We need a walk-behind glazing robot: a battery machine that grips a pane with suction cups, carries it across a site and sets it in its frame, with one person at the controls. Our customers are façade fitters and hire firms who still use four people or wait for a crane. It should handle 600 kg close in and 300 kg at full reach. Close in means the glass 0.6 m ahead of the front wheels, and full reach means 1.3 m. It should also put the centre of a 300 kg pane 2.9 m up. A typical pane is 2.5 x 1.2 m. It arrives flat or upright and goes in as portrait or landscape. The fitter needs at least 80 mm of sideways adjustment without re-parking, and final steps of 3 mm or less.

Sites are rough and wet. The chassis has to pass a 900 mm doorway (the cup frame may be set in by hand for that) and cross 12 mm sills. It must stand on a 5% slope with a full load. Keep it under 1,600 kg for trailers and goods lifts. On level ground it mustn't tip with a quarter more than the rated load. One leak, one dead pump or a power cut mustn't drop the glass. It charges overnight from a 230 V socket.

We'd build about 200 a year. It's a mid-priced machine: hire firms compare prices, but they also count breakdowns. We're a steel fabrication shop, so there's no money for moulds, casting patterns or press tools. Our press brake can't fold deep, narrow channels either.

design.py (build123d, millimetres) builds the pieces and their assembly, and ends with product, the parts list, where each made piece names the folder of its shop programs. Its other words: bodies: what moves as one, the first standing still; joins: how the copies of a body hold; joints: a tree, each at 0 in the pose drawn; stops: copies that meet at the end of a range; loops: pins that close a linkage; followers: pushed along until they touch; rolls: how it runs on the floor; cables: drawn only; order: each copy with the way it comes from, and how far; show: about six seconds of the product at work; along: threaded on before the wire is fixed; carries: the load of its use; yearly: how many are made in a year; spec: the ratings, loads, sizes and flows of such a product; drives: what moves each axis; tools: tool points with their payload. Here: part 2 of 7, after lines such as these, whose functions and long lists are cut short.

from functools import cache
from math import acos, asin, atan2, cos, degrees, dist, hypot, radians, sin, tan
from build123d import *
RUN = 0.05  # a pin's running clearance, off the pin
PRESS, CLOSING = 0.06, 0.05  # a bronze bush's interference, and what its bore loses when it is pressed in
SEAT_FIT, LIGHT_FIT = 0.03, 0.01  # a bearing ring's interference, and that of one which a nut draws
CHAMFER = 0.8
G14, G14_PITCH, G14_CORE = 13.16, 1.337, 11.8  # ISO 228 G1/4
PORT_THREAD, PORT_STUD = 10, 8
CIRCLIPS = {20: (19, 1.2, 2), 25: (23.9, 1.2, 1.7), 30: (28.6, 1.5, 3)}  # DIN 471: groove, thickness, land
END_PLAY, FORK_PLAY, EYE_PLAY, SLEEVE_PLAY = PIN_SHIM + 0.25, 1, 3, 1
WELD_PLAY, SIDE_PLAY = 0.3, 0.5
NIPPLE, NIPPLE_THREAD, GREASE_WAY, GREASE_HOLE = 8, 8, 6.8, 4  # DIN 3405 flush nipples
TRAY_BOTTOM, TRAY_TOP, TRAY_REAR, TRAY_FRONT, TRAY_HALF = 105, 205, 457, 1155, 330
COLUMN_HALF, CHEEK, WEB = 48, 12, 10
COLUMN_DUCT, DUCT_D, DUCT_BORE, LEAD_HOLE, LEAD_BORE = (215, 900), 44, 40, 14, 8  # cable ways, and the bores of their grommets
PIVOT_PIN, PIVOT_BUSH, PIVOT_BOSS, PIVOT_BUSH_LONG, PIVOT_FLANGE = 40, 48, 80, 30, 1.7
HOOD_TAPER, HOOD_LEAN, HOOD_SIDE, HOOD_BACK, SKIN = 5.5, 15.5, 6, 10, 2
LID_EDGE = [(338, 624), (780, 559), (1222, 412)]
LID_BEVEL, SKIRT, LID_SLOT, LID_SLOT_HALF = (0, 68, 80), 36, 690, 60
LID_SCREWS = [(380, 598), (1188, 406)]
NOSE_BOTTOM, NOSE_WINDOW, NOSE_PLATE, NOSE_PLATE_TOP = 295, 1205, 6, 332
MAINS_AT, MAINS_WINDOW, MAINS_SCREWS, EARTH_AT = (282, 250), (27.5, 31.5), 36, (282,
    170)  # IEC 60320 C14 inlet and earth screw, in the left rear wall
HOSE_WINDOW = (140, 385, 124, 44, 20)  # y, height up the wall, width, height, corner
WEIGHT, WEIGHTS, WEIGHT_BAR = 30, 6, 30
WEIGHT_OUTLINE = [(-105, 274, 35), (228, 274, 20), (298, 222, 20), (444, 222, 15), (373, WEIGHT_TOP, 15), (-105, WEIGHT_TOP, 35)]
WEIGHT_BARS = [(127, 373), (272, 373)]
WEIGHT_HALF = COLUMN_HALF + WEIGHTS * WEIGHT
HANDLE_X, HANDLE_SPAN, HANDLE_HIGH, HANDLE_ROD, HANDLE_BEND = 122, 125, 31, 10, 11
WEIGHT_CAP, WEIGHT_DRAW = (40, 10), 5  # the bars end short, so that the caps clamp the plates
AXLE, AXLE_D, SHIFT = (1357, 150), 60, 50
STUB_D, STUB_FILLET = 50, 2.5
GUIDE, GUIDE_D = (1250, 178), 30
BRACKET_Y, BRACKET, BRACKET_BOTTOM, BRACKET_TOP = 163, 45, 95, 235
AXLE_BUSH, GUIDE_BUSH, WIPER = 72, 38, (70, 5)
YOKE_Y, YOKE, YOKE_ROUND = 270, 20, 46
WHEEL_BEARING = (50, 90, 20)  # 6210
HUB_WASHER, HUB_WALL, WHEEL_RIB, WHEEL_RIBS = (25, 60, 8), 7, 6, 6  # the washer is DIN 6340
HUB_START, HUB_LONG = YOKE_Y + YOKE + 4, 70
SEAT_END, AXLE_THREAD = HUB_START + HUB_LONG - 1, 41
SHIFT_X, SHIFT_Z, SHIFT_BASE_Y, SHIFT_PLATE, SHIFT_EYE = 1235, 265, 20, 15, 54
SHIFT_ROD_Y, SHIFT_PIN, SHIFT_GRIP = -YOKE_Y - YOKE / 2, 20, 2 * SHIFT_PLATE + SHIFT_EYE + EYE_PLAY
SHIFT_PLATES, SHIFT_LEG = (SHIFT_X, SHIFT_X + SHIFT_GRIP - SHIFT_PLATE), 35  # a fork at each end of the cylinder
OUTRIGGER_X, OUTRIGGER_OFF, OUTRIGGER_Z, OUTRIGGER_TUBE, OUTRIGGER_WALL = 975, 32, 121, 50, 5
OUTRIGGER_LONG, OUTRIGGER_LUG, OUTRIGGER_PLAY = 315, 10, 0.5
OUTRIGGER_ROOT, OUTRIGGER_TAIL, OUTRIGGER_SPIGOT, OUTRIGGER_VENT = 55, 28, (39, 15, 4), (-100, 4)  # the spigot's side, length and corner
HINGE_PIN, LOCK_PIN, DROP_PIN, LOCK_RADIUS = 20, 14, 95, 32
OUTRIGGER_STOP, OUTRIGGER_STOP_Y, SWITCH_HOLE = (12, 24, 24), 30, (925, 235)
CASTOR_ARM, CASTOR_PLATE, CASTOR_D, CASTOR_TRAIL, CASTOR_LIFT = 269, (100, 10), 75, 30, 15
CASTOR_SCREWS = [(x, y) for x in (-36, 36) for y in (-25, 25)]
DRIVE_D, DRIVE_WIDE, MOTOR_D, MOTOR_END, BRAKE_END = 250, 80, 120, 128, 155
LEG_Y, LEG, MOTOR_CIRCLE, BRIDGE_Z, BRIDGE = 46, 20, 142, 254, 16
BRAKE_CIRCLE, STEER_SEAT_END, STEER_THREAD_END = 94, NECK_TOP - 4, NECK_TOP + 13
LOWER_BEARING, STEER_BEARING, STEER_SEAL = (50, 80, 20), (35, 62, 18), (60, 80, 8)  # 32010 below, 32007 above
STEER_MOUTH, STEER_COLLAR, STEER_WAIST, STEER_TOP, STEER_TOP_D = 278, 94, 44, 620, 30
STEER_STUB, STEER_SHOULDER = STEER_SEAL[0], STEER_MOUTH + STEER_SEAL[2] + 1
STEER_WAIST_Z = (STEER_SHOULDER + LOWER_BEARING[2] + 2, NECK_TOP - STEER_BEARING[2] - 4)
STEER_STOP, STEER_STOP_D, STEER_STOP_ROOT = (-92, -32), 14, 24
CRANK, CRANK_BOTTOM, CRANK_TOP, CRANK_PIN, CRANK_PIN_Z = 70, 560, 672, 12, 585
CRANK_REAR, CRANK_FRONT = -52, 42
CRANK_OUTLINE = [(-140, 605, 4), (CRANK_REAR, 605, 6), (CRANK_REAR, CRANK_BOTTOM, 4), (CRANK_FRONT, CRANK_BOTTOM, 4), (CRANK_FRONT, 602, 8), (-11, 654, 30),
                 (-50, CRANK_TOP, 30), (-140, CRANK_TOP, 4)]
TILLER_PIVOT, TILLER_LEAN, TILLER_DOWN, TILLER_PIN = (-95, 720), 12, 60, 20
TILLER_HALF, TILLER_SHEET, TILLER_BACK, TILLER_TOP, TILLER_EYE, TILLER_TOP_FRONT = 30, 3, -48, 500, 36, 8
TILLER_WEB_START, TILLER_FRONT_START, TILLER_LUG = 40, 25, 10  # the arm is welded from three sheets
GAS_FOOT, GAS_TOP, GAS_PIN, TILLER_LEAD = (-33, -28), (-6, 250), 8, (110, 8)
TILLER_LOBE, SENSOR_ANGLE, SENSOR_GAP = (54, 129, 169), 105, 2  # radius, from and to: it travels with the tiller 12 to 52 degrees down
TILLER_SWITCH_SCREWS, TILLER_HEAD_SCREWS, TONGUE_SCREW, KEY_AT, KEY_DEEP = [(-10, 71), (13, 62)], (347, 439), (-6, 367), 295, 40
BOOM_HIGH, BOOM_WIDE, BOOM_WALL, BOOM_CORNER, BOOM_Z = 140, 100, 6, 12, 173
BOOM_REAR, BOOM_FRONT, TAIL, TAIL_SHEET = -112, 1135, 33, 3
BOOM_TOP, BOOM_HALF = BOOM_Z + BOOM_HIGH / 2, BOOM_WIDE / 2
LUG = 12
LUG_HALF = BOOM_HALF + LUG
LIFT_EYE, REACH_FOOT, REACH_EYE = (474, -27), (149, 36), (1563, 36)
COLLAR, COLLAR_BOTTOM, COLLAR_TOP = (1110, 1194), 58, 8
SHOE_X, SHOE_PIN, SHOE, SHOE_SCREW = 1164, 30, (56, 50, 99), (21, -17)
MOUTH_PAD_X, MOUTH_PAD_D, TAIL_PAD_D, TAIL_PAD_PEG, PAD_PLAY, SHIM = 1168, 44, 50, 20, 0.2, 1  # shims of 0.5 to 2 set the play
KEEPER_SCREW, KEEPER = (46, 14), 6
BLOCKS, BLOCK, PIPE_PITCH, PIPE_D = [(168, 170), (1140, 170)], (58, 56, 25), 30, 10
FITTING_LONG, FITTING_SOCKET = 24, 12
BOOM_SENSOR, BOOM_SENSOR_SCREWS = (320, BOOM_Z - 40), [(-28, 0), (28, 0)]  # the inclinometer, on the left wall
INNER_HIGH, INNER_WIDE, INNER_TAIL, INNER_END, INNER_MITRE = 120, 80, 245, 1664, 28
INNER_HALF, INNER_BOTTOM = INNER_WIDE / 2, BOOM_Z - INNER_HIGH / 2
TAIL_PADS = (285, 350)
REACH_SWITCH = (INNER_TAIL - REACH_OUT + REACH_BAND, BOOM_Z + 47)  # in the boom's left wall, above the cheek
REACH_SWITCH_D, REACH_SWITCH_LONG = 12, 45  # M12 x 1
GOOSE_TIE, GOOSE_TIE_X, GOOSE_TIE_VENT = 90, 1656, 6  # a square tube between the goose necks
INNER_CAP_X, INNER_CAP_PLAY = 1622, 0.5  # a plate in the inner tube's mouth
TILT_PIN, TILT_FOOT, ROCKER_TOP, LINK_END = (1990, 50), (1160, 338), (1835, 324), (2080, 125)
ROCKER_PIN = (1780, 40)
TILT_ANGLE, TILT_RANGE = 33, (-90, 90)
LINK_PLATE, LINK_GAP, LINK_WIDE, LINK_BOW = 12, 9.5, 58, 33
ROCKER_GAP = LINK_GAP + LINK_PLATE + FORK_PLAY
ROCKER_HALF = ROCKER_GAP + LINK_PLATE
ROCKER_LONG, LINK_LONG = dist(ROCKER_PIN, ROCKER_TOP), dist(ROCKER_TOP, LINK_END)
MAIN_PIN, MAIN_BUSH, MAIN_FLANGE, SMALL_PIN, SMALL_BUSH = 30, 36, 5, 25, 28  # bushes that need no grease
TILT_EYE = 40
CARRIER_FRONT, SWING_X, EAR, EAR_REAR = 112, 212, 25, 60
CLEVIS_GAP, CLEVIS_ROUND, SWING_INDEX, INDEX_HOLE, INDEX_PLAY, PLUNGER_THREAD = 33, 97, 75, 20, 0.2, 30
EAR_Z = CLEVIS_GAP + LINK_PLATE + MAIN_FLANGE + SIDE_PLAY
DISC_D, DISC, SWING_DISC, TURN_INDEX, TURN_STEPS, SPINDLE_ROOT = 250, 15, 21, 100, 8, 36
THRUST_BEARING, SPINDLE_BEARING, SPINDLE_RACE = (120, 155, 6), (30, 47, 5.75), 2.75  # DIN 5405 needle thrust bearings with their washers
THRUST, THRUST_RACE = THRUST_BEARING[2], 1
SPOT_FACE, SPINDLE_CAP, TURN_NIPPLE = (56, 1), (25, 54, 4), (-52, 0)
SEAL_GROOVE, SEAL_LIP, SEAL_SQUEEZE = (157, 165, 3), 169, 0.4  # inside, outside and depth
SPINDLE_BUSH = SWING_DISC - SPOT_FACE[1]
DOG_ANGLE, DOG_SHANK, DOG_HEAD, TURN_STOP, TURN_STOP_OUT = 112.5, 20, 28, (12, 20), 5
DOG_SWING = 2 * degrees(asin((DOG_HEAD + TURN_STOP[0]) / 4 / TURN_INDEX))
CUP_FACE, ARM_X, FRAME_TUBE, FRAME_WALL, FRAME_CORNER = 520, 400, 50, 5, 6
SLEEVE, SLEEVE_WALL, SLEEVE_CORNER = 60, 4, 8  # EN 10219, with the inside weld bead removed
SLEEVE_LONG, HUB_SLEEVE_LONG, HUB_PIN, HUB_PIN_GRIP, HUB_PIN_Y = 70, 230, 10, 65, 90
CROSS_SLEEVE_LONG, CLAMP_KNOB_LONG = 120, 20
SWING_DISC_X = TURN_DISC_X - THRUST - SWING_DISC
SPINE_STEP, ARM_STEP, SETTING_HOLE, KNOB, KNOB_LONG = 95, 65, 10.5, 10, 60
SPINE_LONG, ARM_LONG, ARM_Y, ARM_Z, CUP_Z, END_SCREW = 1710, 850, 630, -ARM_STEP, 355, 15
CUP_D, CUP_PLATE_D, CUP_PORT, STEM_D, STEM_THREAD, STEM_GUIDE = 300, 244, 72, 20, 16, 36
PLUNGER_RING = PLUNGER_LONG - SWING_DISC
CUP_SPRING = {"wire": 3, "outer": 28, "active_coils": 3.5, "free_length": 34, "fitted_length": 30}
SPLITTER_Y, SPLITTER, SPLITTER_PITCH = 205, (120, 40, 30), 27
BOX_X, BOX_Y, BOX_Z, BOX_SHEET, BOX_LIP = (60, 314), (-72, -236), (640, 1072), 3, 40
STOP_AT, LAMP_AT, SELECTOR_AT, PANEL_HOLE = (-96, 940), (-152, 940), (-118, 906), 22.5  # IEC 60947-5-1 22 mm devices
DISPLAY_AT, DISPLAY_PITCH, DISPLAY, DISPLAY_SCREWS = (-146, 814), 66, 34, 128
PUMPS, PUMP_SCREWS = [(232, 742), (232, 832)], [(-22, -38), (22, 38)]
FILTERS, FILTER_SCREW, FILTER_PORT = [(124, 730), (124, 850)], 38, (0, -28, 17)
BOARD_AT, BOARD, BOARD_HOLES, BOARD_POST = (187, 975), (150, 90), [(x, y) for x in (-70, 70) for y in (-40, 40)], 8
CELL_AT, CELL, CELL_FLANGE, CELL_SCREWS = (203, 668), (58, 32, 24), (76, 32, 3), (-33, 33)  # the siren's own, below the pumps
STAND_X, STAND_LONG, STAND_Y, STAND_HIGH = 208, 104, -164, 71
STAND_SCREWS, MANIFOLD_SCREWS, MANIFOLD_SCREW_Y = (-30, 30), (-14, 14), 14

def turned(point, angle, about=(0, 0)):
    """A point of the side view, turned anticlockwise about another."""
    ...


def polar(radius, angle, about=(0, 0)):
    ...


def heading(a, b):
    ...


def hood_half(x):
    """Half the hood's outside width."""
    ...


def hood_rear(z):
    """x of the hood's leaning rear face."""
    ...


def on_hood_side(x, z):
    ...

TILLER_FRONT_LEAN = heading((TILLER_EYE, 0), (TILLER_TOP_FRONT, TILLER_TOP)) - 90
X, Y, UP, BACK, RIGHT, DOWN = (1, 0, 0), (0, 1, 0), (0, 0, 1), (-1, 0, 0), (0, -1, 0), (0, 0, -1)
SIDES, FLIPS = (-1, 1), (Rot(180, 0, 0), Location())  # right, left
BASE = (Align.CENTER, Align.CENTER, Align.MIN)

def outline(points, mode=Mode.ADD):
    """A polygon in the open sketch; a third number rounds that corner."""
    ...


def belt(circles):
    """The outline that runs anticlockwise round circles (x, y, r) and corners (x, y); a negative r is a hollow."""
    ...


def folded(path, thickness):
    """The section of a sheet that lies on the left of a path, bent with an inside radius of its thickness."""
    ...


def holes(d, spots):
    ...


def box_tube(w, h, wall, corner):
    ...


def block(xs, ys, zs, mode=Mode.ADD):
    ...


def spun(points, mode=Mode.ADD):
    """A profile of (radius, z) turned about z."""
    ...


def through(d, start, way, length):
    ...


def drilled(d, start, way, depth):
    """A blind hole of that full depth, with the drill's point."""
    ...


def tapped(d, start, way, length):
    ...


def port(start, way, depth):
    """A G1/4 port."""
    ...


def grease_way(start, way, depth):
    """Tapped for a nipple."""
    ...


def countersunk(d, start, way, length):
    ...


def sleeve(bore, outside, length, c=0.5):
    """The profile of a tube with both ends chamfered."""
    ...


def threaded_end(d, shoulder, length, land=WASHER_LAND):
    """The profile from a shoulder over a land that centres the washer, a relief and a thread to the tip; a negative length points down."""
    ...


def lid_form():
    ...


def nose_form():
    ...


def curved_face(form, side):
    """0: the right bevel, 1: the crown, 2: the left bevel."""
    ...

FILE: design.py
def side_edge(form):
    """Rear, middle and front of the edge where the right bevel meets the hood's side."""
    edge = curved_face(form, 0).edges().sort_by(lambda e: hood_half((e @ 0.5).X) + (e @ 0.5).Y)[0]
    return sorted(on_hood_side((edge @ f).X, (edge @ f).Z) for f in (0, 0.5, 1))


def skin(form, side):
    with BuildPart() as part:
        thicken(curved_face(form, side), SKIN)
    return part.part


@cache
def make_lid_crown():
    return skin(lid_form(), 1)


@cache
def make_lid_bevel_right():
    return skin(lid_form(), 0)


@cache
def make_lid_bevel_left():
    return skin(lid_form(), 2)


@cache
def make_nose_crown():
    return skin(nose_form(), 1)


@cache
def make_nose_bevel_right():
    return skin(nose_form(), 0)


@cache
def make_nose_bevel_left():
    return skin(nose_form(), 2)


@cache
def make_lid_skirt():
    top = side_edge(lid_form())
    low = [(top[0][0] + SKIRT * tan(radians(HOOD_LEAN)), top[0][1] - SKIRT), *[(s, z - SKIRT) for s, z in top[1:]]]
    with BuildPart() as part:
        with BuildSketch():
            with BuildLine():
                ThreePointArc(*low)
                Line(low[2], top[2])
                ThreePointArc(*top[::-1])
                Line(top[0], low[0])
            make_face()
            holes(6.6, [on_hood_side(*p) for p in LID_SCREWS])
        extrude(amount=SKIN)
    return part.part


@cache
def make_hood_side():
    lid, nose = [(s, z - 1) for s, z in side_edge(lid_form())], [(s, z - 0.2) for s, z in side_edge(nose_form())]
    with BuildPart() as part:
        with BuildSketch():
            with BuildLine():
                Polyline(lid[0], (0, TRAY_TOP), on_hood_side(NOSE_WINDOW, TRAY_TOP), on_hood_side(NOSE_WINDOW, nose[2][1]), nose[2])
                ThreePointArc(*nose[::-1])
                Line(nose[0], lid[2])
                ThreePointArc(*lid[::-1])
            make_face()
            holes(6, [on_hood_side(*p) for p in LID_SCREWS])
            holes(LEAD_HOLE, [on_hood_side(*SWITCH_HOLE)])
        extrude(amount=HOOD_SIDE)
    return part.part


MAINS_HOLES = [(MAINS_AT[0] + s * MAINS_SCREWS / 2, MAINS_AT[1]) for s in SIDES]


def hood_back(side):
    """The rear wall on one side of the column; the left one has the oil hoses' window, the mains inlet and the earth screw."""
    def corner(inset, z):
        return side * (hood_half(hood_rear(z) + HOOD_BACK) - inset), (z - TRAY_TOP) / cos(radians(HOOD_LEAN))

    eave, inset = LID_EDGE[0][1], HOOD_SIDE + 0.1
    ridge = corner(LID_BEVEL[1], eave + LID_BEVEL[2] - 4)
    with BuildPart() as part:
        with BuildSketch():
            outline([(side * COLUMN_HALF, 0), corner(inset, TRAY_TOP), corner(inset, eave + 2), ridge, (side * COLUMN_HALF, ridge[1])])
            if side > 0:
                with Locations(HOSE_WINDOW[:2]):
                    RectangleRounded(*HOSE_WINDOW[2:], mode=Mode.SUBTRACT)
                with Locations(MAINS_AT):
                    RectangleRounded(*MAINS_WINDOW, 2, mode=Mode.SUBTRACT)
                holes(3, MAINS_HOLES)
                holes(5, [EARTH_AT])
        extrude(amount=HOOD_BACK)
    return part.part


@cache
def make_hood_back_right():
    return hood_back(-1)


@cache
def make_hood_back_left():
    return hood_back(1)


@cache
def make_nose_plate():
    half = [(BRACKET_Y + BRACKET, 0), (BRACKET_Y + BRACKET, TRAY_TOP - BRACKET_BOTTOM), (NOSE_PLATE_TOP / 2, NOSE_BOTTOM - BRACKET_BOTTOM)]
    with BuildPart() as part:
        with BuildSketch():
            outline([*half, *[(-y, z) for y, z in half[::-1]]])
        extrude(amount=NOSE_PLATE)
    return part.part


# ---------------------------------------------------------------- counterweights
@cache
def make_counterweight():
    with BuildPart() as part:
        with BuildSketch():
            outline(WEIGHT_OUTLINE)
            holes(WEIGHT_BAR + 1, WEIGHT_BARS)
        extrude(amount=WEIGHT)
    return part.part


@cache
def make_weight_handle():
    with BuildPart() as part:
        with BuildLine(Plane.XZ) as path:
            FilletPolyline((0, 0), (0, HANDLE_HIGH), (HANDLE_SPAN, HANDLE_HIGH), (HANDLE_SPAN, 0), radius=HANDLE_BEND)
        with BuildSketch():
            Circle(HANDLE_ROD / 2)
        sweep(path=path.line)
    return part.part


def tie_bar(d, half):
    """A bar with an M12 hole in each end."""
    with BuildPart() as part:
        spun([(0, -half), (d / 2 - 1, -half), (d / 2, 1 - half), (d / 2, half - 1), (d / 2 - 1, half), (0, half)])
        for s in (-1, 1):
            tapped(12, (0, 0, s * half), (0, 0, -s), 26)
    return part.part


@cache
def make_weight_bar():
    return tie_bar(WEIGHT_BAR, WEIGHT_HALF - WEIGHT_DRAW)


@cache
def make_weight_cap():
    d, thick = WEIGHT_CAP
    with BuildPart() as part:
        spun([(0, 0), (d / 2, 0), (d / 2, thick - 2), (d / 2 - 2, thick), (0, thick)])
        countersunk(12, (0, 0, thick), (0, 0, -1), thick)
    return part.part


# ---------------------------------------------------------------- front axle
@cache
def make_front_axle():
    """Slides in the two bronze bushes; at each end a ground fillet, 6210 seats and an M24 thread."""
    r, stub = (AXLE_D - RUN) / 2, STUB_D / 2
    half = [(r, YOKE_Y - 2), (r - 0.5, YOKE_Y), (stub, YOKE_Y, STUB_FILLET), (stub, SEAT_END - 1), (stub - 1, SEAT_END), *threaded_end(24, SEAT_END, AXLE_THREAD)]
    with BuildPart() as part:
        spun([*half, *[(x, -z, *corner) for x, z, *corner in half[::-1]]])
    return part.part


@cache
def make_guide_bar():
    return tie_bar(GUIDE_D - RUN, YOKE_Y)


@cache
def make_axle_yoke():
    """Countersunk on both faces, so that it clears the stub's fillet on either side of the machine."""
    with BuildPart() as part:
        with BuildSketch():
            belt([(*AXLE, YOKE_ROUND), (SHIFT_X + SHIFT_GRIP + 8, BRACKET_TOP), (NOSE_WINDOW + 8, BRACKET_TOP), (*GUIDE, GUIDE[0] - NOSE_WINDOW - 8)])
            holes(STUB_D + 0.1, [AXLE])
            holes(13, [GUIDE])
        extrude(amount=YOKE)
        chamfer(part.edges().filter_by(GeomType.CIRCLE).filter_by(lambda e: abs(2 * e.radius - STUB_D) < 1), STUB_FILLET)
    return part.part


@cache
def make_shift_lug():
    """It stands on the yoke's edge, and its leg is welded down the yoke's outer face."""
    low, face, back = BRACKET_TOP - SHIFT_Z, -YOKE / 2, -YOKE / 2 - SHIFT_PLATE
    with BuildPart() as part:
        with BuildSketch():
            belt([(back, low - SHIFT_LEG), (face, low - SHIFT_LEG), (face, low), (YOKE / 2 + 6, low), (0, 0, 22), (back, low / 2)])
            holes(SHIFT_PIN, [(0, 0)])
        extrude(amount=SHIFT_PLATE)
    return part.part


def flanged_bush(bore, outside, long, flange_d, flange, greased=False):
    """Pressed in along +z until the flange stops at z = 0; a grease hole is turned to face its nipple."""
    r, big, c = (bore + CLOSING) / 2, (outside + PRESS) / 2, 0.5
    with BuildPart() as part:
        spun([(r + c, -flange), (flange_d / 2, -flange), (flange_d / 2, 0), (big, 0), (big, long - 1), (big - c, long), (r + c, long), (r, long - c),
              (r, c - flange)])
        if greased:
            through(GREASE_HOLE, (0, 0, long / 2), X, outside)
    return part.part


@cache
def make_axle_bush():
    """Its flange is recessed for a 60 x 70 x 5 wiper."""
    r, big, flange, c = (AXLE_D + CLOSING) / 2, (AXLE_BUSH + PRESS) / 2, WIPER[1] + 3, 0.5
    with BuildPart() as part:
        spun([(WIPER[0] / 2, -flange), (big + 5, -flange), (big + 5, 0), (big, 0), (big, BRACKET - 1), (big - c, BRACKET), (r + c, BRACKET), (r, BRACKET - c),
              (r, WIPER[1] - flange), (WIPER[0] / 2, WIPER[1] - flange)])
        through(GREASE_HOLE, (0, 0, BRACKET / 2), X, AXLE_BUSH)
    return part.part


@cache
def make_guide_bush():
    return flanged_bush(GUIDE_D, GUIDE_BUSH, BRACKET, GUIDE_BUSH + 8, 4, greased=True)


def spacer(bore, outside, long):
    with BuildPart() as part:
        spun(sleeve(bore, outside, long))
    return part.part


@cache
def make_hub_collar():
    return spacer(STUB_D + 0.2, HUB_WASHER[1], HUB_START - YOKE_Y - YOKE)


@cache
def make_hub_spacer():
    return spacer(STUB_D + 0.2, HUB_WASHER[1], HUB_LONG - 2 * WHEEL_BEARING[2])


# ---------------------------------------------------------------- outriggers
@cache
def make_outrigger_lug():
    """The lock holes hold the arm folded and spread."""
    with BuildPart() as part:
        with BuildSketch():
            outline([(-70, OUTRIGGER_OFF), (-48, -48, 40), (46, -48, 22), (52, OUTRIGGER_OFF)])
            holes(HINGE_PIN, [(0, 0)])
            holes(LOCK_PIN + 0.5, [(-LOCK_RADIUS, 0), (0, -LOCK_RADIUS)])
        extrude(amount=OUTRIGGER_LUG)
    return part.part


@cache
def make_outrigger_stop():
    """Tapped M12 x 1 for the switch that sees the spread arm, and milled back there, so that the arm can't touch it."""
    (thick, wide, recess), high = OUTRIGGER_STOP, OUTRIGGER_TUBE + 2 * OUTRIGGER_PLAY
    with BuildPart() as part:
        Box(thick, wide, high, align=(Align.MIN, Align.CENTER, Align.MIN))
        block((-1, SENSOR_GAP), (-wide, wide), ((high - recess) / 2, (high + recess) / 2), Mode.SUBTRACT)
        through(REACH_SWITCH_D, (0, 0, high / 2), X, thick)
    return part.part


def root_outline(long):
    """Its tail is rounded about the hinge, to swing past the tray."""
    with BuildSketch() as shape:
        Circle(OUTRIGGER_TAIL)
        Rectangle(2 * OUTRIGGER_TAIL, OUTRIGGER_TUBE, mode=Mode.INTERSECT)
        Rectangle(long, OUTRIGGER_TUBE, align=(Align.MAX, Align.CENTER))
    add(shape.sketch)


@cache
def make_outrigger_root():
    """Solid, so that the hinge pin bears over the arm's whole height. The tube is welded on its spigot, and the seam is dressed flush."""
    side, long, corner = OUTRIGGER_SPIGOT
    with BuildPart() as part:
        with BuildSketch():
            root_outline(OUTRIGGER_ROOT)
            holes(HINGE_PIN, [(0, 0)])
            holes(LOCK_PIN + 0.5, [(-LOCK_RADIUS, 0)])
        extrude(amount=OUTRIGGER_TUBE / 2, both=True)
        with BuildSketch(Plane.YZ.offset(-OUTRIGGER_ROOT)):
            RectangleRounded(side, side, corner)
        extrude(amount=-long)
    return part.part


@cache
def make_outrigger_arm():
    vent, d = OUTRIGGER_VENT
    with BuildPart() as part:
        with BuildSketch(Plane.YZ.offset(-OUTRIGGER_LONG)):
            box_tube(OUTRIGGER_TUBE, OUTRIGGER_TUBE, OUTRIGGER_WALL, OUTRIGGER_WALL + 1)
        extrude(amount=OUTRIGGER_LONG - OUTRIGGER_ROOT)
        through(d, (vent, 0, -OUTRIGGER_TUBE / 2), UP, OUTRIGGER_WALL)
    return part.part


@cache
def make_outrigger_cap():
    with BuildPart() as part:
        with BuildSketch():
            RectangleRounded(OUTRIGGER_TUBE, OUTRIGGER_TUBE, OUTRIGGER_WALL + 1)
        extrude(amount=4)
    return part.part


@cache
def make_castor_plate():
    """Its inner edge stops the folded arm against the tray."""
    with BuildPart() as part:
        with BuildSketch():
            RectangleRounded(CASTOR_PLATE[0], 2 * OUTRIGGER_OFF, 5)
            holes(6, CASTOR_SCREWS)
        extrude(amount=CASTOR_PLATE[1])
    return part.part


def drop_pin(d):
    r, head, high = (d - RUN) / 2, d / 2 + 4, 8
    with BuildPart() as part:
        spun([(0, high), (head - 1, high), (head, high - 1), (head, 0), (r, 0), (r, 2 - DROP_PIN), (r - 1, -DROP_PIN), (0, -DROP_PIN)])
    return part.part


@cache
def make_hinge_pin():
    return drop_pin(HINGE_PIN)


@cache
def make_lock_pin():
    return drop_pin(LOCK_PIN)


# ---------------------------------------------------------------- steering and tiller
@cache
def make_steering_shaft():
    """Two short seats, for a 32010 and a 32007 cone, which the KM7 nut on its M35 x 1.5 thread sets. The brake's 3.2 kN at the floor bend it by 76 MPa."""
    stub, waist, screw, top, c = STEER_STUB / 2, STEER_WAIST / 2, STEER_BEARING[0] / 2, (STEER_TOP_D - RUN) / 2, 1
    low, seat = (LOWER_BEARING[0] + SEAT_FIT) / 2, screw + LIGHT_FIT / 2
    with BuildPart() as part:
        spun([(0, BRIDGE_Z), (stub, BRIDGE_Z), (stub, STEER_SHOULDER - 2), (stub - c, STEER_SHOULDER), (low, STEER_SHOULDER), (low, STEER_WAIST_Z[0]),
              (waist, STEER_WAIST_Z[0] + 6), (waist, STEER_WAIST_Z[1] - 8), (seat, STEER_WAIST_Z[1]), (seat, STEER_SEAT_END),
              (screw, STEER_SEAT_END), (screw, STEER_THREAD_END - c), (screw - c, STEER_THREAD_END),
              (top, STEER_THREAD_END), (top, STEER_TOP - c), (top - c, STEER_TOP), (0, STEER_TOP)])
        through(CRANK_PIN, (-stub, 0, CRANK_PIN_Z), (1, 0, 0), STEER_STUB)
    return part.part


@cache
def make_fork_bridge():
    """Its two horns meet the stop pin at a quarter turn each way."""
    reach, facing, edge = hypot(*STEER_STOP) + 9, heading((0, 0), STEER_STOP) + 180, STEER_STOP_D / 2
    with BuildPart() as part:
        with BuildSketch():
            outline([(-45, -LEG_Y - LEG, 4), (45, -LEG_Y - LEG, 4), (45, 42, 20), (-45, 42, 20)])
            outline([turned(p, facing) for p in ((edge, -reach), (edge + 20, -reach), (edge + 32, 0), (edge + 20, reach), (edge, reach))])
            holes(STEER_STUB + WELD_PLAY, [(0, 0)])
        extrude(amount=BRIDGE)
    return part.part


MOTOR_SCREWS, BRAKE_SCREWS = [polar(MOTOR_CIRCLE / 2, a) for a in range(0, 360, 60)], [polar(BRAKE_CIRCLE / 2, a) for a in (35, 215)]


@cache
def make_fork_leg():
    high = BRIDGE_Z - DRIVE_D / 2
    with BuildPart() as part:
        with BuildSketch():
            belt([(0, 0, MOTOR_CIRCLE / 2 + 14), (41, high), (-41, high)])
            holes(MOTOR_D + 0.5, [(0, 0)])
            holes(9, MOTOR_SCREWS)
        extrude(amount=LEG)
    return part.part


@cache
def make_steering_crank():
    with BuildPart() as part:
        with BuildSketch():
            outline(CRANK_OUTLINE)
        extrude(amount=CRANK)
        drilled(STEER_TOP_D, (0, CRANK_BOTTOM, CRANK / 2), (0, 1, 0), STEER_TOP - CRANK_BOTTOM + 3)
        through(CRANK_PIN, (CRANK_FRONT, CRANK_PIN_Z, CRANK / 2), (-1, 0, 0), CRANK_FRONT - CRANK_REAR)
    return part.part


@cache
def make_tiller_lug():
    """The front ledge stops the tiller upright, the rear edge stops it lowered, and the tiller switch senses the lobe between them."""
    low, (lobe, start, end) = CRANK_TOP - TILLER_PIVOT[1], TILLER_LOBE
    rear = turned((TILLER_BACK + TILLER_SHEET, TILLER_WEB_START), TILLER_LEAN + TILLER_DOWN)[0]
    with BuildPart() as part:
        with BuildSketch():
            with BuildLine():
                Polyline(polar(lobe, end), polar(lobe - 10, end + 4), (10 - lobe, -10), (rear, -20), (rear, low + 8), (-44, low), (40, low),
                         turned((40, TILLER_FRONT_START), TILLER_LEAN), turned((8, TILLER_FRONT_START), TILLER_LEAN), polar(30, start - 9), polar(lobe, start))
                CenterArc((0, 0), lobe, start, end - start)
            make_face()
            holes(TILLER_PIN, [(0, 0)])
            holes(GAS_PIN, [GAS_FOOT])
        extrude(amount=TILLER_LUG, dir=UP)
    return part.part


TILLER_PATH = [(TILLER_BACK, TILLER_HALF - TILLER_SHEET), (TILLER_BACK, -TILLER_HALF), (TILLER_EYE, -TILLER_HALF)]


def tiller_outline():
    flat = TILLER_BACK + 2 * TILLER_SHEET
    outline([(flat, -TILLER_EYE + 2, 40), (TILLER_EYE, -TILLER_EYE + 2, 30), (TILLER_EYE, 0), (TILLER_TOP_FRONT, TILLER_TOP), (TILLER_BACK, TILLER_TOP),
             (TILLER_BACK, TILLER_WEB_START), (flat, TILLER_WEB_START)])
    holes(TILLER_PIN, [(0, 0)])
    holes(GAS_PIN, [GAS_TOP])
    holes(8.2, [TONGUE_SCREW])


@cache
def make_tiller_shell():
    """The arm's back and its right side."""
    with BuildPart() as part:
        with BuildSketch(Plane.XY.offset(-TILLER_EYE)):
            folded(TILLER_PATH, TILLER_SHEET)
        extrude(amount=TILLER_EYE + TILLER_TOP)
        with BuildSketch(Plane.XZ):
            tiller_outline()
        extrude(amount=TILLER_HALF, both=True, mode=Mode.INTERSECT)
        for x, z in TILLER_SWITCH_SCREWS:
            through(4.5, (x, -TILLER_HALF, z), Y, TILLER_SHEET)
        for z in TILLER_HEAD_SCREWS:
            through(6.6, (TILLER_BACK, 0, z), X, TILLER_SHEET)
    return part.part


@cache
def make_tiller_side():
    """Welded on, since the brake can't fold so deep and narrow a channel."""
    with BuildPart() as part:
        with BuildSketch():
            tiller_outline()
        extrude(amount=TILLER_SHEET)
    return part.part


@cache
def make_tiller_front():
    start = (TILLER_FRONT_START + TILLER_SHEET * sin(radians(TILLER_FRONT_LEAN))) / cos(radians(TILLER_FRONT_LEAN))
    with BuildPart() as part:
        with BuildSketch():
            with Locations((start, 0)):
                Rectangle(TILLER_TOP - TILLER_FRONT_START, 2 * (TILLER_HALF - TILLER_SHEET), align=(Align.MIN, Align.CENTER))
            holes(PANEL_HOLE, [(KEY_AT, 0)])
            holes(LEAD_HOLE, [TILLER_LEAD])
        extrude(amount=TILLER_SHEET)
    return part.part


# ---------------------------------------------------------------- pins and bushes
def clip_pin(d, grip):
    """A ground pin with a DIN 471 groove outside each end of its grip."""
    root, thick, land = CIRCLIPS[d]
    r, start = (d - RUN) / 2, grip / 2 + END_PLAY
    far = start + thick + 0.1
    end = far + land
    half = [(r, start), (root / 2, start), (root / 2, far), (r, far), (r, end - CHAMFER), (r - CHAMFER, end), (0, end)]
    with BuildPart() as part:
        spun([*half, *[(x, -z) for x, z in half[::-1]]])
    return part.part


LUG_GRIP, NOSE_GRIP, LINK_GRIP, EAR_GRIP = 2 * LUG_HALF, 2 * (INNER_HALF + LUG), 2 * ROCKER_HALF, 2 * (EAR_Z + EAR)


@cache
def make_tiller_pin():
    return clip_pin(TILLER_PIN, 2 * TILLER_HALF)


@cache
def make_lift_foot_pin():
    return clip_pin(MAIN_PIN, 2 * COLUMN_HALF)


@cache
def make_lift_pin():
    return clip_pin(MAIN_PIN, LUG_GRIP)


@cache
def make_telescope_pin():
    return clip_pin(SMALL_PIN, LUG_GRIP)


@cache
def make_shoe_pin():
    return clip_pin(SHOE_PIN, LUG_GRIP)


@cache
def make_nose_pin():
    return clip_pin(SMALL_PIN, NOSE_GRIP)


@cache
def make_tilt_pin():
    return clip_pin(MAIN_PIN, NOSE_GRIP)


@cache
def make_link_pin():
    return clip_pin(SMALL_PIN, LINK_GRIP)


@cache
def make_swing_pin():
    return clip_pin(MAIN_PIN, EAR_GRIP)


@cache
def make_shift_pin():
    return clip_pin(SHIFT_PIN, SHIFT_GRIP)


BOOM_PIN_END = LUG_HALF + 3


@cache
def make_boom_pin():
    """Its spigot is welded into the keeper. A nipple in its other end fills the room between the two bushes."""
    r, spigot, end = (PIVOT_PIN - RUN) / 2, PIVOT_PIN / 2 - 8, BOOM_PIN_END
    with BuildPart() as part:
        spun([(0, -end), (r - 2, -end), (r, 2 - end), (r, LUG_HALF), (spigot, LUG_HALF), (spigot, LUG_HALF + KEEPER), (0, LUG_HALF + KEEPER)])
        grease_way((0, 0, -end), UP, end)
        through(GREASE_HOLE, (0, 0, -GREASE_HOLE), X, r)
    return part.part


@cache
def make_pin_keeper():
    with BuildPart() as part:
        with BuildSketch():
            belt([(0, 0, 25), (*KEEPER_SCREW, 12)])
            holes(PIVOT_PIN - 16 + WELD_PLAY, [(0, 0)])
            holes(9, [KEEPER_SCREW])
        extrude(amount=KEEPER)
    return part.part


@cache
def make_boom_bush():
    """Its flange is faced to suit the welded cheeks."""
    return flanged_bush(PIVOT_PIN, PIVOT_BUSH, PIVOT_BUSH_LONG, PIVOT_BUSH + 16, PIVOT_FLANGE)


@cache
def make_eye_spacer():
    return spacer(MAIN_PIN + 0.3, 40, INNER_HALF - TILT_EYE / 2 - FORK_PLAY)


# ---------------------------------------------------------------- boom
BOOM_SENSOR_HOLES = [(BOOM_SENSOR[0] + x, BOOM_SENSOR[1] + z) for x, z in BOOM_SENSOR_SCREWS]


@cache
def make_boom_tube():
    with BuildPart() as part:
        with BuildSketch(Plane.YZ.offset(BOOM_REAR)):
            box_tube(BOOM_WIDE, BOOM_HIGH, BOOM_WALL, BOOM_CORNER)
        extrude(amount=BOOM_FRONT - BOOM_REAR)
        through(REACH_SWITCH_D, (REACH_SWITCH[0], BOOM_HALF, REACH_SWITCH[1] - BOOM_Z), RIGHT, BOOM_WALL)
        for x, z in BOOM_SENSOR_HOLES:
            through(5, (x, BOOM_HALF, z - BOOM_Z), RIGHT, BOOM_WALL)
    return part.part


TAIL_PATH = [(0, BOOM_HIGH / 2 - 1), (-TAIL, BOOM_HIGH / 2 - 1 - TAIL), (-TAIL, -BOOM_HIGH / 2), (0, -BOOM_HIGH / 2)]
TAIL_FOLD = [polar(TAIL_SHEET, 225, TAIL_PATH[0]), *TAIL_PATH[1:]]


@cache
def make_boom_tail():
    with BuildPart() as part:
        with BuildSketch():
            folded(TAIL_FOLD, TAIL_SHEET)
        extrude(amount=BOOM_HALF - TAIL_SHEET, both=True)
    return part.part


@cache
def make_boom_tail_side():
    with BuildPart() as part:
        with BuildSketch():
            outline([TAIL_PATH[0], (*TAIL_PATH[1], 2 * TAIL_SHEET), (*TAIL_PATH[2], 2 * TAIL_SHEET), TAIL_PATH[3]])
        extrude(amount=TAIL_SHEET)
    return part.part

@cache
def make_boom_cheek():
    """Tapped for the keeper, and for the pipe block or the hose clamp."""
    with BuildPart() as part:
        with BuildSketch():
            belt([(-14, 8, 106), (*REACH_FOOT, 30), (200, 132), (180, 186, 20), (-116, 182, 24)])
            holes(PIVOT_PIN, [(0, 0)])
            holes(SMALL_PIN, [REACH_FOOT])
            holes(8, [KEEPER_SCREW, BLOCKS[0]])
        extrude(amount=LUG)
    return part.part


@cache
def make_lift_lug():
    with BuildPart() as part:
        with BuildSketch():
            belt([(*LIFT_EYE, 42), (648, 142, 6), (414, 142, 6)])
            holes(MAIN_PIN, [LIFT_EYE])
        extrude(amount=LUG)
    return part.part


SHOE_AT = (SHOE_X, INNER_BOTTOM - SHOE[1] / 2)
SHOE_LOCK = (SHOE_AT[0] + SHOE_SCREW[0], SHOE_AT[1] + SHOE_SCREW[1])


def collar_side(right):
    with BuildPart() as part:
        with BuildSketch():
            outline([(COLLAR[0], COLLAR_BOTTOM, 10), (COLLAR[1], COLLAR_BOTTOM, 10), (COLLAR[1], BOOM_TOP), (COLLAR[0], BOOM_TOP)])
            holes(SHOE_PIN, [SHOE_AT])
            holes(8, [BLOCKS[1]])
            if not right:
                holes(6, [SHOE_LOCK])
        extrude(amount=LUG)
        countersunk(6, (MOUTH_PAD_X, BOOM_Z, LUG if right else 0), (0, 0, -1 if right else 1), LUG)
    return part.part


@cache
def make_collar_right():
    return collar_side(True)


@cache
def make_collar_left():
    return collar_side(False)


@cache
def make_collar_top():
    with BuildPart() as part:
        block(COLLAR, (-LUG_HALF + 4, LUG_HALF - 4), (0, COLLAR_TOP))
        countersunk(6, (MOUTH_PAD_X, 0, COLLAR_TOP), (0, 0, -1), COLLAR_TOP)
    return part.part


@cache
def make_mouth_shoe():
    """Carries the inner boom over its whole width. It settles flat on its pin; then a screw from the left locks it."""
    with BuildPart() as part:
        Box(*SHOE, align=BASE)
        through(SHOE_PIN, (0, 0, 0), UP, SHOE[2])
        tapped(5, (*SHOE_SCREW, 0), UP, 16)
    return part.part


@cache
def make_mouth_pad():
    with BuildPart() as part:
        spun(sleeve(6, MOUTH_PAD_D, BOOM_HALF - INNER_HALF - PAD_PLAY - SHIM))
    return part.part


def shim(bore, outside):
    with BuildPart() as part:
        with BuildSketch():
            Circle(outside / 2)
            holes(bore, [(0, 0)])
        extrude(amount=SHIM)
    return part.part


@cache
def make_mouth_shim():
    return shim(6.6, MOUTH_PAD_D)


@cache
def make_tail_shim():
    return shim(TAIL_PAD_PEG + 0.6, TAIL_PAD_D)


@cache
def make_tail_pad():
    """Its peg sits in the inner boom's wall."""
    high, r, peg = BOOM_HALF - BOOM_WALL - INNER_HALF - PAD_PLAY - SHIM, TAIL_PAD_D / 2, (TAIL_PAD_PEG + 0.1) / 2
    deep = BOOM_WALL + SHIM
    with BuildPart() as part:
        spun([(0, -deep), (peg - 1, -deep), (peg, 1 - deep), (peg, 0), (r, 0), (r, high - 1), (r - 1, high), (0, high)])
    return part.part


@cache
def make_pipe_block():
    long, wide, high = BLOCK
    with BuildPart() as part:
        Box(long, wide, high, align=BASE)
        for y in (-PIPE_PITCH / 2, PIPE_PITCH / 2):
            through(G14_CORE, (-long / 2, y, high / 2), (1, 0, 0), long)
            for s in (-1, 1):
                through(G14, (s * long / 2, y, high / 2), (-s, 0, 0), PORT_THREAD)
        through(9, (0, 0, high), (0, 0, -1), high)
    return part.part


PIPE_LONG = BLOCKS[1][0] - BLOCKS[0][0] - BLOCK[0] - 2 * (FITTING_LONG - FITTING_SOCKET)


@cache
def make_vacuum_pipe():
    with BuildPart() as part:
        with BuildSketch():
            Circle(PIPE_D / 2)
            Circle(PIPE_D / 2 - 1, mode=Mode.SUBTRACT)
        extrude(amount=PIPE_LONG)
    return part.part


# ---------------------------------------------------------------- inner boom and tilt linkage
@cache
def make_inner_tube():
    """Its end is mitred to clear the rocker."""
    skew = INNER_HIGH / 2 * tan(radians(INNER_MITRE))
    with BuildPart() as part:
        with BuildSketch(Plane.YZ.offset(INNER_TAIL)):
            box_tube(INNER_WIDE, INNER_HIGH, BOOM_WALL, BOOM_CORNER)
        extrude(amount=INNER_END + skew - INNER_TAIL)
        with BuildSketch(Plane.XZ):
            outline([(INNER_END + 2 * skew, -INNER_HIGH), (INNER_END + 2 * skew, INNER_HIGH), (INNER_END - 2 * skew, INNER_HIGH)])
        extrude(amount=INNER_WIDE, both=True, mode=Mode.SUBTRACT)
        for x in TAIL_PADS:
            through(TAIL_PAD_PEG, (x, 0, INNER_HIGH / 2), (0, 0, -1), INNER_HIGH)
            through(TAIL_PAD_PEG, (x, INNER_HALF, 0), (0, -1, 0), INNER_WIDE)
    return part.part


@cache
def make_inner_cap():
    """Keeps the inner tube's mouth square. It stands on the bottom wall and is welded all round."""
    inset = 2 * BOOM_WALL + INNER_CAP_PLAY
    with BuildPart() as part:
        with BuildSketch():
            RectangleRounded(INNER_WIDE - inset, INNER_HIGH - inset, BOOM_CORNER - BOOM_WALL)
        extrude(amount=BOOM_WALL)
    return part.part


@cache
def make_goose_neck_tie():
    """Ties the goose necks to each other and to the inner tube's underside, against the twist of a pane swung to the side."""
    with BuildPart() as part:
        with BuildSketch():
            box_tube(GOOSE_TIE, GOOSE_TIE, BOOM_WALL, BOOM_CORNER)
        extrude(amount=INNER_HALF, both=True)
        through(GOOSE_TIE_VENT, (0, -GOOSE_TIE / 2, 0), Y, BOOM_WALL)
    return part.part


@cache
def make_goose_neck():
    """Carries the tilt pin, the rocker and the pins of two cylinders."""
    with BuildPart() as part:
        with BuildSketch():
            belt([(*REACH_EYE, 30), (*TILT_PIN, 46), (1664, 283, 30), (1578, 319, 30), (1150, 329, 41), (1562, 277, -10), (1596, 238, -10), (1596, 104, -10)])
            holes(MAIN_PIN, [TILT_PIN, ROCKER_PIN, TILT_FOOT])
            holes(SMALL_PIN, [REACH_EYE])
        extrude(amount=LUG)
    return part.part


@cache
def make_rocker():
    with BuildPart() as part:
        with BuildSketch():
            belt([(0, 0, 33), (ROCKER_LONG, 0, 28)])
            holes(MAIN_BUSH, [(0, 0)])
            holes(SMALL_PIN, [(ROCKER_LONG, 0)])
        extrude(amount=LINK_PLATE)
    return part.part


@cache
def make_rocker_web():
    with BuildPart() as part:
        Box(90, 2 * ROCKER_GAP, WEB)
    return part.part


@cache
def make_curved_link():
    """Bowed to pass over the tilt pin when the cups face down."""
    with BuildPart() as part:
        with BuildSketch():
            SlotArc(Edge.make_three_point_arc((0, 0), (LINK_LONG / 2, LINK_BOW), (LINK_LONG, 0)), LINK_WIDE)
            holes(SMALL_BUSH, [(0, 0), (LINK_LONG, 0)])
        extrude(amount=LINK_PLATE, dir=(0, 0, 1))
    return part.part


@cache
def make_link_tie():
    with BuildPart() as part:
        Cylinder(12, 2 * LINK_GAP)
    return part.part


# ---------------------------------------------------------------- head
TURN_STOP_AT = polar(TURN_INDEX, DOG_ANGLE + 180)
CRANK_EYE = turned((LINK_END[0] - TILT_PIN[0], LINK_END[1] - TILT_PIN[1]), TILT_ANGLE)


@cache
def make_carrier_side():
    edge = EAR_Z + EAR
    with BuildPart() as part:
        with BuildSketch():
            belt([(0, 0, 40), (20, 10 - edge, 10), (CARRIER_FRONT, -edge), (CARRIER_FRONT, edge + 12), (*CRANK_EYE, 28)])
            holes(MAIN_BUSH, [(0, 0)])
            holes(SMALL_PIN, [CRANK_EYE])
        extrude(amount=LINK_PLATE)
    return part.part


def ear(plunger):
    with BuildPart() as part:
        with BuildSketch():
            belt([(EAR_REAR, -ROCKER_GAP), (CARRIER_FRONT, -ROCKER_GAP), (CARRIER_FRONT, -ROCKER_HALF), (SWING_X, 0, ROCKER_HALF), (CARRIER_FRONT, ROCKER_HALF),
                  (CARRIER_FRONT, ROCKER_GAP), (EAR_REAR, ROCKER_GAP)])
            holes(MAIN_PIN, [(SWING_X, 0)])
            if plunger:
                holes(PLUNGER_THREAD, [(SWING_X - SWING_INDEX, 0)])
        extrude(amount=EAR)
    return part.part


@cache
def make_carrier_ear():
    """The upper one, tapped M30 x 1.5 for the swing plunger."""
    return ear(True)


@cache
def make_lower_ear():
    """The upright load stands on it: 92 MPa at its root, and 175 with the head swung."""
    return ear(False)


@cache
def make_carrier_web():
    with BuildPart() as part:
        Box(2 * ROCKER_GAP, 2 * EAR_Z, LINK_PLATE, align=BASE)
    return part.part


@cache
def make_swing_plate():
    """Index holes every 45 degrees; its flanks meet the carrier at a quarter turn."""
    stop, front = (ROCKER_HALF, SWING_X - CARRIER_FRONT), SWING_DISC_X - SWING_X
    normal = radians(heading((0, 0), stop)) + acos(CLEVIS_ROUND / hypot(*stop))
    half = (CLEVIS_ROUND - front * cos(normal)) / sin(normal)
    with BuildPart() as part:
        with BuildSketch():
            belt([(0, 0, CLEVIS_ROUND), (front, -half), (front, half)])
            holes(MAIN_BUSH, [(0, 0)])
            holes(INDEX_HOLE, [polar(SWING_INDEX, a) for a in range(90, 271, 45)])
        extrude(amount=LINK_PLATE)
    return part.part


@cache
def make_swing_disc():
    """Tapped M30 x 1.5 for the rotation plunger, slotted for the stop dog, and spot-faced for the small needle bearing. A nipple feeds the large one."""
    with BuildPart() as part:
        with BuildSketch():
            Circle(DISC_D / 2)
            holes(MAIN_BUSH, [(0, 0)])
            holes(PLUNGER_THREAD, [(0, -TURN_INDEX)])
            SlotArc(Edge.make_three_point_arc(*[polar(TURN_INDEX, DOG_ANGLE + k * DOG_SWING) for k in (-1, 0, 1)]), DOG_SHANK + 0.4, mode=Mode.SUBTRACT)
            holes(GREASE_WAY, [TURN_NIPPLE])
        extrude(amount=SWING_DISC)
        through(SPOT_FACE[0], (0, 0, 0), UP, SPOT_FACE[1])
        through(NIPPLE, (*TURN_NIPPLE, 0), UP, NIPPLE_THREAD)
    return part.part


@cache
def make_centring_disc():
    """It lies inside the large needle bearing, and centres it on the spindle."""
    with BuildPart() as part:
        with BuildSketch():
            Circle(THRUST_BEARING[0] / 2 - 0.15)
            holes(MAIN_PIN + 0.2, [(0, 0)])
        extrude(amount=THRUST - SIDE_PLAY)
    return part.part


@cache
def make_plunger_ring():
    """It keeps the rotation plunger's nose flush with the swing disc."""
    return spacer(PLUNGER_THREAD + 0.3, PLUNGER_THREAD + 8, PLUNGER_RING)


@cache
def make_stop_dog():
    """Its head is trapped between the two discs."""
    r, head, high, long = DOG_SHANK / 2, DOG_HEAD / 2, THRUST - SIDE_PLAY, SWING_DISC - 2
    with BuildPart() as part:
        spun([(0, high), (head - 0.5, high), (head, high - 0.5), (head, 0), (r, 0), (r, 1 - long), (r - 1, -long), (0, -long)])
    return part.part


@cache
def make_index_disc():
    """The seal's groove lies just outside the large needle bearing."""
    inside, outside, deep = SEAL_GROOVE
    with BuildPart() as part:
        with BuildSketch():
            Circle(DISC_D / 2)
            holes(SPINDLE_ROOT + WELD_PLAY, [(0, 0)])
            holes(TURN_STOP[0], [TURN_STOP_AT])
            with PolarLocations(TURN_INDEX, TURN_STEPS):
                Circle(INDEX_HOLE / 2, mode=Mode.SUBTRACT)
        extrude(amount=DISC)
        with BuildSketch():
            Circle(outside / 2)
            holes(inside, [(0, 0)])
        extrude(amount=deep, mode=Mode.SUBTRACT)
    return part.part


SPINDLE_STACK = THRUST + SPINDLE_BUSH + SPINDLE_BEARING[2]
JOURNAL, SPINDLE_THREAD = SPINDLE_STACK - 1.25, 35


@cache
def make_spindle():
    """Welded in at its chamfer; its journal is then trued in the holding in which the disc is faced.
    The M24 lock nut takes the play out of both needle bearings, on which 20 N at the pane's edge turn the rated load."""
    r = (MAIN_PIN - RUN) / 2
    with BuildPart() as part:
        spun([(0, -DISC), (SPINDLE_ROOT / 2 - 5, -DISC), (SPINDLE_ROOT / 2, 5 - DISC), (SPINDLE_ROOT / 2, 0), (r, 0), (r, JOURNAL - 0.5), (r - 0.5, JOURNAL),
              *threaded_end(24, JOURNAL, SPINDLE_THREAD)])
    return part.part


@cache
def make_spindle_cap():
    """The nut's washer. Its skirt shrouds the small needle bearing, which is packed with grease, and dips into the spot face."""
    (bore, outside, thick), inside, skirt, c = SPINDLE_CAP, SPINDLE_BEARING[1] + 1, SPINDLE_BEARING[2] - SIDE_PLAY, 0.5
    with BuildPart() as part:
        spun([(bore / 2, 0), (inside / 2, 0), (inside / 2, c - skirt), (inside / 2 + c, -skirt), (outside / 2 - c, -skirt), (outside / 2, c - skirt),
              (outside / 2, thick - 1), (outside / 2 - 1, thick), (bore / 2 + c, thick), (bore / 2, thick - c)])
    return part.part


# ---------------------------------------------------------------- cup frame
SPLITTER_SCREWS, SPLITTER_SIDE, SPLITTER_THREAD = (-20, 20), 12, 12
SPINE_HOLES = [(s * SPLITTER_SIDE, s * SPLITTER_Y + z) for s in SIDES for z in SPLITTER_SCREWS]
SPLITTER_PORTS = [((-SPLITTER[0] / 2, 0, SPLITTER[2] / 2 - 3), X, SPLITTER[0] / 2 + SPLITTER_PITCH + 6),
                  *[((k * SPLITTER_PITCH, 0, SPLITTER[2]), DOWN, SPLITTER[2] / 2 + 3) for k in (-1, 0, 1)]]
SPARE_PORTS = [((x, -SPLITTER[1] / 2, SPLITTER[2] / 2 - 3), Y, PORT_THREAD + 6) for x in SPLITTER_SCREWS]


SPINE_SETTINGS = [(Y, s * (ARM_Y + k * SPINE_STEP)) for s in SIDES for k in range(-2, 2)]  # face, and place along the tube
ARM_SETTINGS = [*[(RIGHT, k * ARM_STEP) for k in (-1, 0, 1)], *[(X, s * z) for s in SIDES for z in (CUP_Z - ARM_STEP, CUP_Z)]]


def frame_tube(long, settings, screws=(), pins=()):
    with BuildPart() as part:
        with BuildSketch():
            box_tube(FRAME_TUBE, FRAME_TUBE, FRAME_WALL, FRAME_CORNER)
        extrude(amount=long / 2, both=True)
        for z in (END_SCREW - long / 2, long / 2 - END_SCREW):
            through(5, (FRAME_TUBE / 2, 0, z), (-1, 0, 0), FRAME_WALL)
        for x, z in screws:
            through(5.5, (x, FRAME_TUBE / 2, z), RIGHT, FRAME_TUBE)
        for face, z in settings:
            through(SETTING_HOLE, (0, 0, z), face, FRAME_TUBE / 2)
        for z in pins:
            through(HUB_PIN + 0.2, (0, FRAME_TUBE / 2, z), RIGHT, FRAME_TUBE)
    return part.part


@cache
def make_spine():
    return frame_tube(SPINE_LONG, SPINE_SETTINGS, SPINE_HOLES, (-HUB_PIN_Y, HUB_PIN_Y))


@cache
def make_cross_arm():
    return frame_tube(ARM_LONG, ARM_SETTINGS)


@cache
def make_hub_sleeve():
    with BuildPart() as part:
        with BuildSketch():
            box_tube(SLEEVE, SLEEVE, SLEEVE_WALL, SLEEVE_CORNER)
        extrude(amount=HUB_SLEEVE_LONG / 2, both=True)
        for s in SIDES:
            through(HUB_PIN + 0.2, (0, SLEEVE / 2, s * HUB_PIN_Y), RIGHT, SLEEVE)
    return part.part


@cache
def make_sleeve():
    with BuildPart() as part:
        with BuildSketch():
            box_tube(SLEEVE, SLEEVE, SLEEVE_WALL, SLEEVE_CORNER)
        extrude(amount=SLEEVE_LONG / 2, both=True)
        through(KNOB + 1, (SLEEVE / 2, 0, 0), (-1, 0, 0), SLEEVE_WALL)
    return part.part


@cache
def make_cross_sleeve():
    """The side knob pins the arm. The front knob presses it on the rear wall, so that it can't rock toward the pane: the rated load's 245 N m put 4 kN on that screw."""
    with BuildPart() as part:
        with BuildSketch(), Locations((0, -SLEEVE_PLAY)):
            box_tube(SLEEVE, SLEEVE, SLEEVE_WALL, SLEEVE_CORNER)
        extrude(amount=CROSS_SLEEVE_LONG / 2, both=True)
        through(KNOB + 1, (SLEEVE / 2, 0, 0), BACK, SLEEVE_WALL)
        through(KNOB + 1, (0, -SLEEVE / 2 - SLEEVE_PLAY, 0), Y, SLEEVE_WALL)
    return part.part


@cache
def make_stem_guide():
    return spacer(STEM_D + 0.2, STEM_GUIDE, SLEEVE)


STEM_LONG, STEM_ENDS = SLEEVE + 2 * CUP_SPRING["fitted_length"], (28, 28)


@cache
def make_cup_stem():
    """M16 into the cup, and M16 for the nut behind the rear spring."""
    r = STEM_D / 2
    with BuildPart() as part:
        spun([*threaded_end(STEM_THREAD, 0, STEM_ENDS[0], land=0)[::-1], (r, 0), (r, -STEM_LONG), *threaded_end(STEM_THREAD, -STEM_LONG, -STEM_ENDS[1])])
    return part.part


@cache
def make_cup_spring():
    with BuildPart() as part:
        with BuildSketch():
            Circle(CUP_SPRING["outer"] / 2)
            Circle(CUP_SPRING["outer"] / 2 - CUP_SPRING["wire"], mode=Mode.SUBTRACT)
        extrude(amount=CUP_SPRING["fitted_length"])
    return part.part


@cache
def make_cup_manifold():
    """One G1/4 inlet feeds three shut-off valves and two spare ports; the screws come up through the spine, beside the gallery."""
    long, wide, high = SPLITTER
    with BuildPart() as part:
        block((-long / 2, long / 2), (-wide / 2, wide / 2), (0, high))
        for mouth in SPLITTER_PORTS + SPARE_PORTS:
            port(*mouth)
        for x in SPLITTER_SCREWS:
            tapped(5, (x, SPLITTER_SIDE, 0), UP, SPLITTER_THREAD)
    return part.part


# ---------------------------------------------------------------- vacuum box
BOX_PATH = [(BOX_X[1] - BOX_LIP, BOX_Y[1]), (BOX_X[1], BOX_Y[1]), (BOX_X[1], BOX_Y[0]), (BOX_X[0], BOX_Y[0]), (BOX_X[0], BOX_Y[1]),
            (BOX_X[0] + BOX_LIP, BOX_Y[1])]
PUMP_HOLES = [(x + dx, z + dz) for x, z in PUMPS for dx, dz in PUMP_SCREWS]
FILTER_HOLES = [(x, z + FILTER_SCREW) for x, z in FILTERS]
STAND_HOLES = [(STAND_X + x, STAND_Y - 20) for x in STAND_SCREWS]
BOARD_SPOTS = [(BOARD_AT[0] + x, BOARD_AT[1] + z) for x, z in BOARD_HOLES]
CELL_HOLES = [(CELL_AT[0] + x, CELL_AT[1]) for x in CELL_SCREWS]
DISPLAY_HOLES = [(DISPLAY_AT[0], DISPLAY_AT[1] + s * DISPLAY_SCREWS / 2) for s in (-1, 1)]
